Hi, I'd like you to take on a swivel bar stool for people who eat at a kitchen worktop and want to turn round and talk without dragging the stool about. Worktops are 900 mm high and the seat should sit 250 to 300 mm below that. Sitters go up to 80 kg, call it 800 N, and they perch, so it has to stay upright and usable with that weight 120 mm off centre. It should turn all the way round with no stop, for at most 30 N at the seat's edge with someone on it. Keep any gap between fixed and turning parts under 5 mm, because of children's fingers.

The seat should be at least 270 mm across, and the stool no more than 370 x 370 mm on the floor. Feet need a rest on all four sides, 350 to 480 mm below the seat, plus a higher one at 180 to 270 mm for drawn-up legs. Any of them may get a 400 N foot, often a bare one at breakfast, so they mustn't feel cold. Rooms are dry and heated, but humidity swings with the seasons and things get spilt.

We sell by post: carton contents within 700 x 400 x 130 mm, stool no heavier than 5.5 kg. One person puts it together at home with simple hand tools and no glue. Plan on 20,000 a year at a works cost of 26 dollars, packed. We're an ordinary mid-sized furniture factory, with woodworking, upholstery, metal tube work and finishing in house, and the usual outside suppliers for castings, pressings, mouldings, springs, turned parts and hardware.

## Design

**Standing wide, packing flat**

I start with the perched sitter. With 800 N at 120 mm off centre, the feet must reach well past 120 mm on every side. Upright legs that just reach 120 mm have their corners 170 mm from the middle, so a disc covering them is about 340 mm across: a quarter more panel than I need, and no margin. I splay the legs 7 degrees in both views instead. Their outer faces stand 94 mm from the middle at the top and 165 mm at the floor. The seat is 302 mm across, so even a load on its rim, at 151 mm, falls inside the feet. The floor size is 330 x 330 mm.

Steel tube would make a slim base, but bare feet rest on it, so I choose solid ash with clear lacquer. It feels warm, and our own woodworking shop can make nearly everything from it.

A base glued up whole is 577 mm high and 330 mm square, far outside the 130 mm carton. Fully loose, it leaves the buyer 24 joints at the legs. I take the middle way: two flat side frames, glued here, and six loose members between them. Two frames of 32 mm and a 43 mm seat unit stack to 107 mm. The frames are about 585 mm long, which leaves room beside the seat unit for the loose pieces.

**Eight rests in four legs**

Rests on four sides at two heights mean eight rungs. The cross rungs lie at 175 and 372 mm, the side rungs 28 mm higher. At one height their sockets would run into each other inside the leg; staggered, the 18.5 mm sockets keep 9.5 mm of wood between them.

The rungs are 19 mm dowel rod with turned ends. The longest spans about 235 mm between the middles of its sockets. A 400 N foot gives 400 x 235 / 4 = 23.5 Nm, and on a section modulus of 673 mm³ that is 35 MPa, against roughly 100 MPa for ash.

The legs are 32 mm square. Measured level, a leg is 32.2 mm through; a 13 mm socket and a 9 mm counterbore leave 10.2 mm under a screw head. Legs of 40 mm would add 4 x 586 x (40² - 32²) mm³, about 0.95 kg, and take the stool to about 5.9 kg. That breaks the limit.

The side aprons have tenons glued into the legs. Each end of a cross apron has a 6 x 60 screw and an 8 mm dowel; the dowel takes shear and stops the apron twisting. All four cross rungs have a screw at each end too. Their ends slide in with 0.2 mm of slack, and the screws pull them against the socket floors, so that they don't roll underfoot. A press fit would save four screws on the upper pair, but in a socket at the top of its tolerance it loses its grip, and a foot can slip off a rung that rolls.

**Keeping a perched sitter level**

A plain sliding ring at 100 mm radius, with friction of about 0.15, needs 800 x 0.15 x 100 / 151 = 79 N at the rim. Balls at about 0.01 need 5 N, so I use balls.

The ring's radius matters more than its strength. Anyone sitting outside it tries to lift the far side, and a central rivet has to hold that. With a 50 mm ring the rivet sees 800 x 70 / 50 = 1,120 N; with 100 mm it sees 800 x 20 / 100 = 160 N. I take 100 mm, with 48 balls of 8 mm in an acetal cage.

A machined bearing of that size would take too much of the 26 dollars. I have two plates pressed from 1.2 mm S355 strip and zinc plated, and make them alike, so that one set of tools produces 40,000 a year. The groove is R4.1 for the R4 balls, and its back bears directly on the wood. I leave the plates unhardened, since a quench is likely to warp sheet this thin.

The swivel is 10.4 mm high. Laid between flat discs it would leave a gap of that size, twice the finger limit. I sink it 4.5 mm into the seat and 2.9 mm into a fixed disc below, which leaves 3 mm. The fixed disc also supports the ball ring all the way round, which four aprons can't.

The rivet is cold headed from C10C. Its shoulder, 7.6 mm long, sets the room for plates and washers, so closing the tail can't lock the swivel. A wave washer takes up the play, and a greased nylon washer takes the rubbing.

Both discs are 20 mm thick, routed from edge-glued panels, with an R12 rim from a stock round-over cutter. Wood moves with the seasons, so the plate screws pass through slots and each plate has 2 mm of play round it in its recess.

The fixed disc hides the seat's screws. I drill four 12 mm access holes through it, inside the aprons. With the seat turned 45 degrees, its screws stand over these holes, and a 44 mm window in the lower plate lets the driver through. Left open, the holes are more than twice the finger limit and lead a child's finger to the turning plate. So once the seat's screws are in, we glue a wooden plug, 12 mm across and 10 mm long, into each hole from below. The seat then can't be unscrewed for repair.

**What we build and what the buyer builds**

We glue each side frame, glue the dowels into the cross aprons, rivet the swivel, screw it into the fixed disc, then lay the seat on, drive its screws from below and glue in the four plugs. Balls, washers, screws, dowels, plugs and caps are bought.

The buyer fits the six cross members into one frame, adds the other, and drives twelve screws with a 4 mm hex key. The seat unit goes on with four cross-head screws, up through the aprons. After a last tightening on a flat floor, twelve wooden caps cover the frame screws.

**Against the brief**

- Seat height: met. 620 mm, 280 mm below the worktop.
- Upright at 120 mm off centre: met. The feet reach 165 mm.
- Carrying 800 N there: to be tested. The lever sum is mild, but I estimate well over 1 GPa under the worst ball, and S355 begins to yield there at about 1.6 x 355 = 570 MPa. I expect the tracks to bed in slightly. Shallow dents do little harm in a seat that turns slowly, but if turning under load makes them rough or ever deeper, the tracks need a harder steel.
- Turning: no stop, met. Force about 5 N by the sum above; to be tested, also with a perched sitter.
- Gap under 5 mm: met underneath, where glued plugs close the four access holes. At the rim it is 3 mm at rest. I estimate the far rim rises 1 mm under a perched sitter; to be tested.
- Seat and floor size: met, 302 mm and 330 x 330 mm.
- Footrests: met. Their tops lie 408 to 436 mm and 210 to 239 mm below the seat, on all sides, in wood.
- 400 N foot: met in bending on the longest rung, at 35 MPa; the joints are to be tested.
- Spills and humidity: lacquer and slotted plates are there for them; to be tested.
- Carton: met, about 585 x 330 x 107 mm before padding.
- Mass: not yet certain. 5.7 litres of ash at 0.70 kg/l is 4.0 kg, and metal and cage add 1.0 kg. I enter the sum, 5.0 kg, as the nominal mass. The 5.5 kg limit allows ash of up to about 0.79 kg/l; dense boards can exceed that, so we must set a top density for the wood we buy.
- Home assembly: a hex key and a screwdriver, no glue, met.
- Cost: not costed, so the 26 dollars isn't shown. Quotes and shop times must settle it first. One plate for both sides of the swivel, unhardened tracks, stock cutters and one rod size serve it.

One hazard stays open. The cross joints rely on screws in end grain, so the buyer may have to prise out the caps and tighten them again. A loose joint can bring a sitter down, and a loose cross rung can roll under a foot, so our instructions must tell the buyer to tighten these screws as soon as the stool wobbles or a rung turns, and not to sit on it before. A warning doesn't keep joints tight, so we must also rock a loaded stool repeatedly; if they loosen, the cross aprons need bolts and barrel nuts, which aren't in the model yet.

Please don't put the stool on sale until the wood density and cost are settled, it has passed the tests still open above and the instructions carry that warning.

design.py (build123d, millimetres) builds the pieces and their assembly, and ends with product, the parts list, where each made piece names the folder of its shop programs. Its other words: bodies: what moves as one, the first standing still; joins: how the copies of a body hold; joints: a tree, each at 0 in the pose drawn; holds_by: the pair that keeps a setting, or hand, or load; couples: gears, screws, belts and cables; order: each copy with the way it comes from, and how far; show: about six seconds of the product at work; set: formed after fitting; seat: steadied by a rider; carries: the load of its use; yearly: how many are made in a year; spec: the ratings, loads, sizes and flows of such a product.

FILE: design.py
"""Swivel bar stool: two glued side frames, six loose cross members, and a seat on a ball swivel."""
from math import cos, radians, sin, sqrt, tan

from build123d import *


WOOD, PLATE_STEEL = "ash", "structural steel S355"
HEIGHT, FOOTPRINT = 620, 330

# Seat and fixed disc; each is cut from a panel of edge-glued strips and drawn as one board
DISC_D, DISC_T, DISC_GAP = 302, 20, 3
RIM_R, RIM_LAND, RIM_EDGE = 12, 8.5, 1
SEAT_RECESS, RECESS_PLAY = 4.5, 2  # takes a swivel plate; shallower in the fixed disc, where the disc screws need the wood
RIVET_ROOM_D, RIVET_ROOM_DEPTH = 28, 8.5
ACCESS_D, SEAT_TURN = 12, 45  # with the seat turned so far, its screws stand over the access holes, inside the aprons
PLUG_L = 10  # a plug keeps fingers out of each access hole, once the seat's screws are in

# Legs, aprons and rungs
SPLAY, LEG, LEG_EDGE = 7, 32, 3
APRON_H, APRON_T, APRON_EDGE = 40, 20, 1
LOWER_CROSS_Z, UPPER_CROSS_Z, STAGGER = 175, 372, 28
RUNG_D = 19
GLUE_FIT, DRY_FIT = 0.1, 0.2  # side members; cross rungs
SOCKET_D, SOCKET_DEPTH, END_PLAY, LEAD_IN = 18.5, 13, 0.5, 1
RUNG_END_L, RUNG_BLEND = 14.5, 2  # each end is turned to its fit
TENON_T, TENON_H, TENON_L = 7, 25, 20  # in a mortise that is open under the fixed disc
DOWEL_D, DOWEL_L, DOWEL_IN_LEG, DOWEL_DROP = 8, 30, 9, 11  # DIN 68150 dowel above each apron screw
CAP_D, CAP_DOME, APRON_SCREW_DROP = 15, 4, 31
COUNTERBORE_D, COUNTERBORE_DEPTH = 12.7, 9  # for a 1/2 inch screw-hole button
CAP_SHANK, CAP_BAND, CAP_GRIP, CAP_TAPER = 6, 0.3, 0.2, 0.8  # the shank tapers away from a narrow band, which alone grips

# Screws
FRAME_SCREW_D, FRAME_SCREW_L, FRAME_HEAD_D, FRAME_HEAD_H = 6, 60, 12, 3
HEX_KEY, HEX_DEPTH = 4, 2.5  # for an ISO 2936 key
FRAME_CLEAR_D, FRAME_PILOT_D, APRON_PILOT_DEPTH, RUNG_PILOT_DEPTH = 6.5, 4.5, 39, 52
DISC_SCREW_D, DISC_SCREW_L, DISC_HEAD_D = 5, 55, 10  # cross-head countersunk wood screw, up through each apron
DISC_CLEAR_D, DISC_PILOT_D = 6, 3.5
PLATE_SCREW_D, PLATE_SCREW_L, PLATE_HEAD_D, PLATE_HEAD_H = 4.2, 13, 8, 3.5  # coarse-threaded pan head
PLATE_PILOT_D, PLATE_PILOT_DEPTH = 3, 12.5

# Swivel; its track is wide, so that a sitter's weight falls inside the ring of balls
PLATE_D, PLATE_T = 216, 1.2
HOLE_R, SLOT_L, SLOT_W = 55, 7, 5  # slots let the wood swell and shrink
WINDOW_D = 44  # between the slots; lets the other plate's screws through
BALL_D, BALLS, TRACK_R = 8, 48, 100
GROOVE_R, CREST_R, BEAD_ANGLE = 4.1, 4, 45  # the groove hugs the balls, and its back bears on the wood
HUB_R, HUB_H, CONE_R, CONE_BLEND, HUB_HOLE_D = 16, 4.2, 30, 8, 13  # the hole is loose: the balls centre the plates
CAGE_W, CAGE_T, CAGE_HOLE_D = 14, 2.5, 8.8
RIVET_HEAD_D, RIVET_HEAD_H, SHOULDER_D, TAIL_D, UPSET_D, UPSET_H = 24, 3.5, 12.5, 8.2, 12, 2.5
RIVET_EDGE, RIVET_ROOT = 0.5, 0.2
THRUST_WASHER = 13, 24, 2.5  # nylon M12: bore, outside, thickness
SPRING_WASHER, SPRING_FITTED = (13, 24, 0.5), 0.7  # DIN 137 M12 wave washer, drawn flat, and the gap that it presses in
RIVET_WASHER = 8.4, 24, 2  # ISO 7093 M8

SLOPE = tan(radians(SPLAY))
LEG_HALF = LEG / 2 / cos(radians(SPLAY))
LEG_TOP = HEIGHT - 2 * DISC_T - DISC_GAP
LOWER_SIDE_Z, UPPER_SIDE_Z = LOWER_CROSS_Z + STAGGER, UPPER_CROSS_Z + STAGGER
CROSS_ZS, SIDE_ZS = (LOWER_CROSS_Z, UPPER_CROSS_Z), (LOWER_SIDE_Z, UPPER_SIDE_Z)
SCREW_ZS, DOWEL_Z = (*CROSS_ZS, LEG_TOP - APRON_SCREW_DROP), LEG_TOP - DOWEL_DROP
DISC_SCREW_OUT = APRON_H / 2 * SLOPE  # upright through the middle of a leaning apron
SWIVEL_HALF = PLATE_T + BALL_D / 2
SWIVEL_Z = HEIGHT - DISC_T + SEAT_RECESS - SWIVEL_HALF
RECESS_D, FIXED_RECESS = PLATE_D + 2 * RECESS_PLAY, 2 * SWIVEL_HALF - DISC_GAP - SEAT_RECESS
BEAD_W = 2 * (GROOVE_R + CREST_R) * sin(radians(BEAD_ANGLE))
BEAD_H = (GROOVE_R + CREST_R) * (1 - cos(radians(BEAD_ANGLE)))
HUB_BACK = SWIVEL_HALF - HUB_H + PLATE_T
SHOULDER_L = THRUST_WASHER[2] + 2 * HUB_BACK + SPRING_FITTED
PLATE_HOLES = PolarLocations(HOLE_R, 4, start_angle=45).locations
ACCESS_HOLES = [Rot(0, 0, -SEAT_TURN) * hole for hole in PLATE_HOLES]
BALL_PLACES = PolarLocations(TRACK_R, BALLS).locations
ON_FLOOR = (Align.CENTER, Align.CENTER, Align.MIN)


def leg_at(z):
    """From the stool's middle to a leg's centre line, along x or y, at height z."""
    return FOOTPRINT / 2 - LEG_HALF - z * SLOPE


def leg_face(z):
    """The same to the leg's inner faces."""
    return leg_at(z) - LEG_HALF


DISC_SCREWS = PolarLocations(leg_at(LEG_TOP) + DISC_SCREW_OUT, 4).locations


def leg_plane(hand):
    """The foot of a leg of the +x frame, with z up the leg; hand is 1 at +y and -1 at -y."""
    return Plane((leg_at(0), hand * leg_at(0), 0), x_dir=(1, 0, SLOPE), z_dir=(-SLOPE, -hand * SLOPE, 1))


def mortise_plane(hand):
    """The face on which a side apron's shoulder bears, at the leg's top, with z into the leg."""
    leg = leg_plane(hand)
    return Plane((leg_at(LEG_TOP), hand * leg_face(LEG_TOP), LEG_TOP), x_dir=leg.x_dir, z_dir=hand * leg.y_dir)


def rail(turn, z):
    """The middle of an apron's top or of a rung: turn is 0 in front, 90 on the right."""
    return Rot(0, 0, turn) * Pos(0, -leg_at(z), z)


def screw_seat(hand, z):
    return Vector(leg_at(z) + LEG_HALF - COUNTERBORE_DEPTH, hand * leg_at(z), z)


def leg_holes(hand):
    """Each kind of hole in a leg: the way that it opens, its diameter, and the middles of its floors."""
    def across(z, depth):
        return Vector(leg_face(z) + depth, hand * leg_at(z), z)

    return {
        "counterbores": ((1, 0, 0), COUNTERBORE_D, [screw_seat(hand, z) for z in SCREW_ZS]),
        "screw holes": ((1, 0, 0), FRAME_CLEAR_D, [across(z, -LEAD_IN) for z in SCREW_ZS]),
        "cross sockets": ((-1, 0, 0), SOCKET_D, [across(z, SOCKET_DEPTH) for z in CROSS_ZS]),
        "dowel hole": ((-1, 0, 0), DOWEL_D, [across(DOWEL_Z, DOWEL_IN_LEG + END_PLAY)]),
        "side sockets": ((0, -hand, 0), SOCKET_D, [Vector(leg_at(z), hand * (leg_face(z) + SOCKET_DEPTH), z) for z in SIDE_ZS]),
    }


def make_leg(hand):
    own = leg_plane(hand).location.inverse()
    with BuildPart() as leg:
        with BuildSketch():
            RectangleRounded(LEG, LEG, LEG_EDGE)
        extrude(amount=HEIGHT, both=True)
        split(bisect_by=Plane(own), keep=Keep.TOP)
        split(bisect_by=Plane(own).offset(LEG_TOP), keep=Keep.BOTTOM)
        for way, d, floors in leg_holes(hand).values():
            with Locations([own * Plane(floor, z_dir=way).location for floor in floors]):
                Cylinder(d / 2, LEG, align=ON_FLOOR, mode=Mode.SUBTRACT)
        with BuildSketch(Plane(own * mortise_plane(hand).location)):
            SlotOverall(2 * TENON_H, TENON_T, rotation=90)
        extrude(amount=TENON_L + END_PLAY, both=True, mode=Mode.SUBTRACT)
    return leg.part


def make_right_leg():
    return make_leg(1)


def make_left_leg():
    return make_leg(-1)


def apron_section():
    """Leans with the legs; top and bottom are level, and the lower edges are broken for the hand."""
    half = APRON_T / 2 / cos(radians(SPLAY))
    side = [(half, 0), (half, APRON_EDGE - APRON_H), (half - APRON_EDGE, -APRON_H)]
    return [(way * y + z * SLOPE, z) for way in (-1, 1) for y, z in side[::-way]]


def apron_blank():
    with BuildPart() as blank:
        with BuildSketch(Plane.YZ):
            Polygon(*apron_section(), align=None)
        extrude(amount=leg_at(LEG_TOP) + LEG_HALF, both=True)
        with Locations(Plane((0, -DISC_SCREW_OUT, -APRON_H), z_dir=(0, 0, -1))):
            CounterSinkHole(DISC_CLEAR_D / 2, DISC_HEAD_D / 2, counter_sink_angle=90)
    return blank.part


def shoulder_plane(hand):
    return Plane(rail(90, LEG_TOP).inverse() * mortise_plane(hand).location)


def make_side_apron():
    with BuildPart() as apron:
        add(apron_blank())
        for hand in (1, -1):
            with BuildSketch(shoulder_plane(hand)):
                Rectangle(2 * APRON_T, 3 * APRON_H)
                SlotOverall(2 * TENON_H - GLUE_FIT, TENON_T - GLUE_FIT, rotation=90, mode=Mode.SUBTRACT)
            extrude(amount=LEG, mode=Mode.SUBTRACT)
            split(bisect_by=shoulder_plane(hand).offset(TENON_L), keep=Keep.BOTTOM)
    return apron.part


def apron_end(end):
    return Plane((end * leg_face(LEG_TOP), 0, 0), z_dir=(end, 0, SLOPE))


def apron_end_holes(end):
    """Dowel hole and screw pilot in one end of a cross apron: mouth, diameter, depth."""
    holes = (DOWEL_DROP, DOWEL_D, DOWEL_L - DOWEL_IN_LEG + END_PLAY), (APRON_SCREW_DROP, FRAME_PILOT_D, APRON_PILOT_DEPTH)
    return [((end * leg_face(LEG_TOP - drop), -drop * SLOPE, -drop), d, depth) for drop, d, depth in holes]


def make_cross_apron():
    with BuildPart() as apron:
        add(apron_blank())
        for end in (1, -1):
            split(bisect_by=apron_end(end), keep=Keep.BOTTOM)
            for mouth, d, depth in apron_end_holes(end):
                with Locations(Plane(mouth, z_dir=(end, 0, 0))):
                    Hole(d / 2, depth)
    return apron.part


def rung_end_d(z):
    return SOCKET_D - (DRY_FIT if z in CROSS_ZS else GLUE_FIT)


def rung_length(z):
    """The cross rungs seat on their sockets' floors; the side rungs leave room for glue."""
    return 2 * (leg_face(z) + SOCKET_DEPTH - (0 if z in CROSS_ZS else END_PLAY))


def make_rung(z):
    half, end = rung_length(z) / 2, rung_end_d(z) / 2
    outline = [(half - RUNG_END_L - RUNG_BLEND, RUNG_D / 2), (half - RUNG_END_L, end), (half - LEAD_IN, end), (half, end - LEAD_IN), (half, 0)]
    with BuildPart() as rung:
        with BuildSketch():
            Polygon(*[(way * x, y) for way in (-1, 1) for x, y in outline[::-way]], align=None)
        revolve(axis=Axis.X)
        if z in SCREW_ZS:
            with Locations(*rung.faces().filter_by(Plane.YZ)):
                Hole(FRAME_PILOT_D / 2, RUNG_PILOT_DEPTH)
    return rung.part


def make_lower_cross_rung():
    return make_rung(LOWER_CROSS_Z)


def make_upper_cross_rung():
    return make_rung(UPPER_CROSS_Z)


def make_lower_side_rung():
    return make_rung(LOWER_SIDE_Z)


def make_upper_side_rung():
    return make_rung(UPPER_SIDE_Z)


def make_cap():
    """The lip, at z = 0, meets the leaning leg at its lower edge; a blade goes under it from above."""
    r, band = (COUNTERBORE_D + CAP_GRIP) / 2, (CAP_SHANK + CAP_BAND) / 2
    with BuildPart() as cap:
        with BuildSketch(Plane.XZ):
            with BuildLine():
                Polyline((0, CAP_DOME), (0, -CAP_SHANK), (r - CAP_TAPER, -CAP_SHANK), (r, -band), (r, CAP_BAND - band), (r - CAP_TAPER, 0), (CAP_D / 2, 0))
                EllipticalCenterArc((0, 0), CAP_D / 2, CAP_DOME, start_angle=0, arc_size=90)
            make_face()
        revolve(axis=Axis.Z)
    return cap.part


def make_disc(recess):
    """The face with the recess lies on z = 0."""
    r, inset = DISC_D / 2, RIM_R - sqrt(RIM_R**2 - (DISC_T - RIM_LAND) ** 2)
    with BuildPart() as disc:
        with BuildSketch(Plane.XZ) as section:
            with BuildLine():
                Polyline((r - inset, DISC_T), (0, DISC_T), (0, 0), (r, 0), (r, RIM_LAND))
                TangentArc((r, RIM_LAND), (r - inset, DISC_T), tangent=(0, 1))
            make_face()
            fillet(section.vertices().sort_by_distance((r, 0, 0))[0], RIM_EDGE)
        revolve(axis=Axis.Z)
        Hole(RECESS_D / 2, recess)
        Hole(RIVET_ROOM_D / 2, RIVET_ROOM_DEPTH)
        with Locations(PLATE_HOLES):
            Hole(PLATE_PILOT_D / 2, recess + PLATE_PILOT_DEPTH)
    return disc.part


def make_seat():
    return make_disc(SEAT_RECESS)


def make_fixed_disc():
    """Like the seat turned over, with access holes and pilots for the screws from the aprons."""
    with BuildPart() as disc:
        add(make_disc(FIXED_RECESS))
        with Locations(ACCESS_HOLES):
            Hole(ACCESS_D / 2)
        with Locations(DISC_SCREWS):
            Hole(DISC_PILOT_D / 2)
    return disc.part


def pressed_sheet(reach):
    """Hub, cone, web, bead, ball track and raised rim; the back lies on z = 0."""
    arcs = (GROOVE_R, BEAD_ANGLE), (CREST_R, -2 * BEAD_ANGLE), (GROOVE_R, 2 * BEAD_ANGLE), (CREST_R, -BEAD_ANGLE)
    with BuildPart() as sheet:
        with BuildSketch(Plane.XZ):
            with BuildLine():
                line = FilletPolyline((0, HUB_H), (HUB_R, HUB_H), (CONE_R, PLATE_T), (TRACK_R - BEAD_W, PLATE_T), radius=CONE_BLEND)
                for radius, turn in arcs:
                    line = JernArc(line @ 1, line % 1, radius, turn)
                Line(line @ 1, (reach, PLATE_T + BEAD_H))
                offset(amount=PLATE_T, side=Side.RIGHT)
            make_face()
        revolve(axis=Axis.Z)
    return sheet.part


def make_swivel_plate():
    with BuildPart() as plate:
        add(pressed_sheet(PLATE_D))
        with BuildSketch():
            Circle(PLATE_D / 2)
            Circle(HUB_HOLE_D / 2, mode=Mode.SUBTRACT)
            with Locations(PLATE_HOLES):
                SlotOverall(SLOT_L, SLOT_W, mode=Mode.SUBTRACT)
            with Locations(ACCESS_HOLES):
                Circle(WINDOW_D / 2, mode=Mode.SUBTRACT)
        extrude(amount=BALL_D, both=True, mode=Mode.INTERSECT)
    return plate.part


def make_cage():
    with BuildPart() as cage:
        with BuildSketch():
            Circle(TRACK_R + CAGE_W / 2)
            Circle(TRACK_R - CAGE_W / 2, mode=Mode.SUBTRACT)
            with Locations(BALL_PLACES):
                Circle(CAGE_HOLE_D / 2, mode=Mode.SUBTRACT)
        extrude(amount=CAGE_T)
    return cage.part


def make_rivet():
    """As set; the head bears at z = 0."""
    steps = (RIVET_HEAD_D, RIVET_HEAD_H), (SHOULDER_D, SHOULDER_L), (TAIL_D, RIVET_WASHER[2]), (UPSET_D, UPSET_H)
    z = -RIVET_HEAD_H
    with BuildPart() as rivet:
        for d, length in steps:
            with BuildSketch(Plane.XY.offset(z)):
                Circle(d / 2)
            extrude(amount=length)
            z += length
        rims = rivet.edges().filter_by(GeomType.CIRCLE).sort_by(Axis.Z)
        fillet([rims[0], rims[-1]], RIVET_EDGE)
        fillet(rivet.edges().filter_by_position(Axis.Z, 0, 0).sort_by(SortBy.LENGTH)[0], RIVET_ROOT)
    return rivet.part


def make_washer(bore, outside, thickness):
    with BuildPart() as washer:
        Cylinder(outside / 2, thickness, align=ON_FLOOR)
        Hole(bore / 2)
    return washer.part


def make_ball():
    with BuildPart() as ball:
        Sphere(BALL_D / 2)
    return ball.part


def make_dowel():
    with BuildPart() as dowel:
        Cylinder(DOWEL_D / 2, DOWEL_L, align=ON_FLOOR)
        chamfer(dowel.edges().filter_by(GeomType.CIRCLE), LEAD_IN)
    return dowel.part


def make_plug():
    """Flush with the fixed disc's underside at z = 0."""
    with BuildPart() as plug:
        Cylinder(ACCESS_D / 2, PLUG_L, align=ON_FLOOR)
        chamfer(plug.edges().filter_by(GeomType.CIRCLE).sort_by(Axis.Z)[-1], LEAD_IN)
    return plug.part


def screw_body(d, length, *head):
    """A pointed shank along -z under the head's outline."""
    with BuildPart() as screw:
        with BuildSketch(Plane.XZ):
            Polygon((0, -length), (d / 2, d - length), *head, align=None)
        revolve(axis=Axis.Z)
    return screw.part


def make_frame_screw():
    r = FRAME_HEAD_D / 2
    with BuildPart() as screw:
        add(screw_body(FRAME_SCREW_D, FRAME_SCREW_L, (FRAME_SCREW_D / 2, 0), (r, 0), (r, FRAME_HEAD_H), (0, FRAME_HEAD_H)))
        with BuildSketch(Plane.XY.offset(FRAME_HEAD_H)):
            RegularPolygon(HEX_KEY / 2, 6, major_radius=False)
        extrude(amount=-HEX_DEPTH, mode=Mode.SUBTRACT)
    return screw.part


def make_disc_screw():
    r = DISC_SCREW_D / 2
    return screw_body(DISC_SCREW_D, DISC_SCREW_L, (r, r - DISC_HEAD_D / 2), (DISC_HEAD_D / 2, 0), (0, 0))


def make_plate_screw():
    r = PLATE_HEAD_D / 2
    with BuildPart() as screw:
        add(screw_body(PLATE_SCREW_D, PLATE_SCREW_L, (PLATE_SCREW_D / 2, 0), (r, 0), (r, PLATE_HEAD_H), (0, PLATE_HEAD_H)))
        fillet(screw.edges().sort_by(Axis.Z)[-1], PLATE_HEAD_H / 2)
    return screw.part


if __name__ == "__main__":
    right_leg, left_leg, side_apron, cross_apron = make_right_leg(), make_left_leg(), make_side_apron(), make_cross_apron()
    plate, ball, cap, dowel, plug = make_swivel_plate(), make_ball(), make_cap(), make_dowel(), make_plug()
    frame_screw, disc_screw, plate_screw = make_frame_screw(), make_disc_screw(), make_plate_screw()
    frames = [Rot(0, 0, turn) for turn in (0, 180)]
    screws = [frame * Pos(screw_seat(hand, z)) * Rot(0, 90, 0) for frame in frames for hand in (1, -1) for z in SCREW_ZS]
    dowels = [rail(turn, DOWEL_Z) * Rot(0, way, 0) * Pos(0, 0, leg_face(DOWEL_Z) + DOWEL_IN_LEG - DOWEL_L)
              for turn in (0, 180) for way in (90, -90)]
    swivel, over = Pos(0, 0, SWIVEL_Z), Rot(180, 0, 0)
    seat = swivel * Rot(0, 0, SEAT_TURN)
    plates = [side * Pos(0, 0, -SWIVEL_HALF) for side in (swivel, seat * over)]
    rivet = swivel * Pos(0, 0, HUB_BACK + SPRING_FITTED) * over
    assembly = Compound(children=[
        *[frame * leg_plane(1).location * right_leg for frame in frames],  # Right leg
        *[frame * leg_plane(-1).location * left_leg for frame in frames],  # Left leg
        *[rail(turn, LEG_TOP) * side_apron for turn in (90, 270)],  # Side apron
        *[rail(turn, LOWER_SIDE_Z) * make_lower_side_rung() for turn in (90, 270)],  # Lower side rung
        *[rail(turn, UPPER_SIDE_Z) * make_upper_side_rung() for turn in (90, 270)],  # Upper side rung
        *[rail(turn, LEG_TOP) * cross_apron for turn in (0, 180)],  # Cross apron
        *[rail(turn, LOWER_CROSS_Z) * make_lower_cross_rung() for turn in (0, 180)],  # Lower cross rung
        *[rail(turn, UPPER_CROSS_Z) * make_upper_cross_rung() for turn in (0, 180)],  # Upper cross rung
        *[place * dowel for place in dowels],  # Dowel
        *[place * frame_screw for place in screws],  # Frame screw
        *[place * Pos(0, 0, COUNTERBORE_DEPTH + CAP_D / 2 * SLOPE) * cap for place in screws],  # Cap
        Pos(0, 0, LEG_TOP + DISC_T) * over * make_fixed_disc(),  # Fixed disc-1
        *[Pos(0, 0, LEG_TOP) * hole * plug for hole in ACCESS_HOLES],  # Plug
        *[Pos(0, 0, LEG_TOP - APRON_H) * place * over * disc_screw for place in DISC_SCREWS],  # Disc screw
        *[place * plate for place in plates],  # Swivel plate
        *[place * Pos(0, 0, PLATE_T) * hole * plate_screw for place in plates for hole in PLATE_HOLES],  # Plate screw
        plates[0] * Pos(0, 0, PLATE_T + BEAD_H) * make_cage(),  # Cage-1
        *[swivel * place * ball for place in BALL_PLACES],  # Ball
        rivet * make_rivet(),  # Rivet-1
        swivel * over * Pos(0, 0, HUB_BACK) * make_washer(*THRUST_WASHER),  # Thrust washer-1
        swivel * Pos(0, 0, HUB_BACK) * make_washer(*SPRING_WASHER),  # Spring washer-1
        rivet * Pos(0, 0, SHOULDER_L) * make_washer(*RIVET_WASHER),  # Rivet washer-1
        seat * Pos(0, 0, SWIVEL_HALF - SEAT_RECESS) * make_seat(),  # Seat-1
    ])


def copies(name, first, last):
    return [f"{name}-{n}" for n in range(first, last + 1)]


def put(names, way, travel):
    return {"put": names, "from": way, "travel": travel}


def made(name, material, finish):
    return {"folder": name.lower().replace(" ", "_"), "material": material, "finish": finish}


UP, DOWN, RIGHT, LEFT = [0, 0, 1], [0, 0, -1], [1, 0, 0], [-1, 0, 0]
ROLLING = {"drive": "swivel", "friction": True, "planet": True}
SIDE_RAILS = "Side apron", "Lower side rung", "Upper side rung"
WOODEN = "Seat", "Fixed disc", "Right leg", "Left leg", *SIDE_RAILS, "Cross apron", "Lower cross rung", "Upper cross rung"

product = {
    "name": "Swivel bar stool",
    "yearly": 20000,

    "pieces": {
        **{name: made(name, WOOD, "oak") for name in WOODEN},
        "Swivel plate": made("Swivel plate", PLATE_STEEL, "zinc steel"),
        "Cage": made("Cage", "acetal (POM)", "white plastic"),
        "Rivet": {**made("Rivet", "cold-heading steel C10C", "zinc steel"), "set": True},
        "Ball": {"bought": f"BALL {BALL_D}"},
        "Thrust washer": {"bought": "NYLON M12"},
        "Spring washer": {"bought": "DIN137 M12"},
        "Rivet washer": {"bought": "large washer ISO 7093 M8", "material": "steel", "finish": "zinc steel"},
        "Cap": {"bought": f"wooden screw-hole button for a {COUNTERBORE_D} hole, head {CAP_D}, lacquered", "material": WOOD, "finish": "oak"},
        "Dowel": {"bought": f"fluted wooden dowel {DOWEL_D} x {DOWEL_L}", "material": "beech", "finish": "beech"},
        "Plug": {"bought": f"wooden plug {ACCESS_D} x {PLUG_L}, chamfered at one end", "material": WOOD, "finish": "oak"},
        "Frame screw": {"bought": f"hex-socket furniture screw {FRAME_SCREW_D} x {FRAME_SCREW_L}", "material": "steel", "finish": "zinc steel",
                        "threads": [{"male": True, "d": FRAME_SCREW_D, "pitch": -2.6, "from": [0, 0, -10], "to": [0, 0, -FRAME_SCREW_L]}]},
        "Disc screw": {"bought": f"WOOD {DISC_SCREW_D}x{DISC_SCREW_L}"},
        "Plate screw": {"bought": f"TAPPING {PLATE_SCREW_D}x{PLATE_SCREW_L}"},
    },

    "bodies": {
        "frame": ["Fixed disc-1"],
        "seat": ["Seat-1", "Swivel plate-2", *copies("Plate screw", 5, 8), "Rivet-1", "Rivet washer-1", "Spring washer-1"],
        "cage": ["Cage-1"],
        **{f"ball {n}": [f"Ball-{n}"] for n in range(1, BALLS + 1)},
    },
    "joins": [
        *[[f"{name}-{n}", f"{leg}-{n}", "glue"] for n in (1, 2) for name in SIDE_RAILS for leg in ("Right leg", "Left leg")],
        *[[f"Plug-{n}", "Fixed disc-1", "glue"] for n in range(1, 5)],
        *[[f"Dowel-{n + 1}", f"Cross apron-{n // 2 + 1}", "glue"] for n in range(4)],
        *[[f"Cap-{n + 1}", f"{('Right', 'Left')[n // 3 % 2]} leg-{n // 6 + 1}", "press"] for n in range(12)],
        ["Rivet-1", "Rivet washer-1", "stake"],
    ],
    "joints": [
        {"name": "swivel", "type": "hinge", "on": "frame", "moves": "seat", "at": [0, 0, SWIVEL_Z], "axis": UP,
         "holds_by": ["Thrust washer-1", "Rivet washer-1"]},  # no lock: the drag of washer and grease brings the seat to rest
        {"name": "cage", "type": "hinge", "on": "frame", "moves": "cage", "at": [0, 0, SWIVEL_Z], "axis": UP},
        *[{"name": f"ball {n}", "type": "hinge", "on": "cage", "moves": f"ball {n}", "at": place.position + (0, 0, SWIVEL_Z), "axis": place.x_axis.direction}
          for n, place in enumerate(BALL_PLACES, 1)],
    ],
    "couples": [
        {"follows": "cage", "ratio": 0.5, "between": ["Ball-1", "Swivel plate-1"], **ROLLING},
        *[{"follows": f"ball {n}", "ratio": -TRACK_R / BALL_D, "between": [f"Ball-{n}", "Swivel plate-2"], **ROLLING} for n in range(1, BALLS + 1)],
    ],
    "order": [
        *[{"group": f"side frame {n}", "steps": [
            {"put": [f"Right leg-{n}"]},
            put([f"{name}-{n}" for name in SIDE_RAILS], [0, way, 0], 40),
            put([f"Left leg-{n}"], [0, way, 0], 40),
        ]} for n, way in ((1, -1), (2, 1))],
        *[{"group": f"dowelled apron {n}", "steps": [
            {"put": [f"Cross apron-{n}"]},
            put([f"Dowel-{2 * n - 1}"], [way, 0, 0], 30),
            put([f"Dowel-{2 * n}"], [-way, 0, 0], 30),
        ]} for n, way in ((1, 1), (2, -1))],
        {"group": "swivel", "steps": [
            {"put": ["Swivel plate-1"]},
            put(["Cage-1"], UP, 20),
            put(copies("Ball", 1, BALLS), UP, 20),  # the tracks and the thrust washer are greased
            put(["Swivel plate-2"], UP, 20),
            put(["Spring washer-1"], UP, 20),
            put(["Rivet-1"], UP, 30),
            put(["Thrust washer-1"], DOWN, 20),
            put(["Rivet washer-1"], DOWN, 20),
        ]},
        {"group": "seat unit", "steps": [
            {"put": ["Fixed disc-1"]},
            put(["@swivel"], UP, 30),
            put(copies("Plate screw", 1, 4), UP, 30),
            put(["Seat-1"], UP, 30),
            put(copies("Plate screw", 5, 8), DOWN, 50),
            put(copies("Plug", 1, 4), DOWN, 20),
        ]},
        {"put": ["@side frame 2"]},
        put(["@dowelled apron 1"], RIGHT, 30),
        put(["@dowelled apron 2"], RIGHT, 30),
        put(copies("Lower cross rung", 1, 2) + copies("Upper cross rung", 1, 2), RIGHT, 30),
        put(["@side frame 1"], RIGHT, 40),
        put(copies("Frame screw", 1, 6), RIGHT, 80),
        put(copies("Frame screw", 7, 12), LEFT, 80),
        put(["@seat unit"], UP, 40),  # the buyer does this with the stool upside down
        put(copies("Disc screw", 1, 4), DOWN, 70),
        put(copies("Cap", 1, 6), RIGHT, 20),
        put(copies("Cap", 7, 12), LEFT, 20),
    ],
    "show": [{"move": {"swivel": 360}, "seconds": 3}, {"move": {"swivel": 180}, "seconds": 1.5}, {"move": {"swivel": 0}, "seconds": 1.5}],
    "carries": [{"on": ["Seat-1"], "newtons": 800}],
    "spec": {"size": [FOOTPRINT, FOOTPRINT, HEIGHT], "grams": 5000,
             "loads": [{"on": "Seat-1", "newtons": 800, "way": DOWN, "at": [80, 0, HEIGHT]},  # a sitter off centre
                       {"on": "Seat-1", "newtons": 800, "way": DOWN, "at": [0, -120, HEIGHT]},  # and perched at the edge
                       {"on": "Lower cross rung-1", "newtons": 400, "way": DOWN, "at": [0, -leg_at(LOWER_CROSS_Z), LOWER_CROSS_Z]}]},  # a foot
}
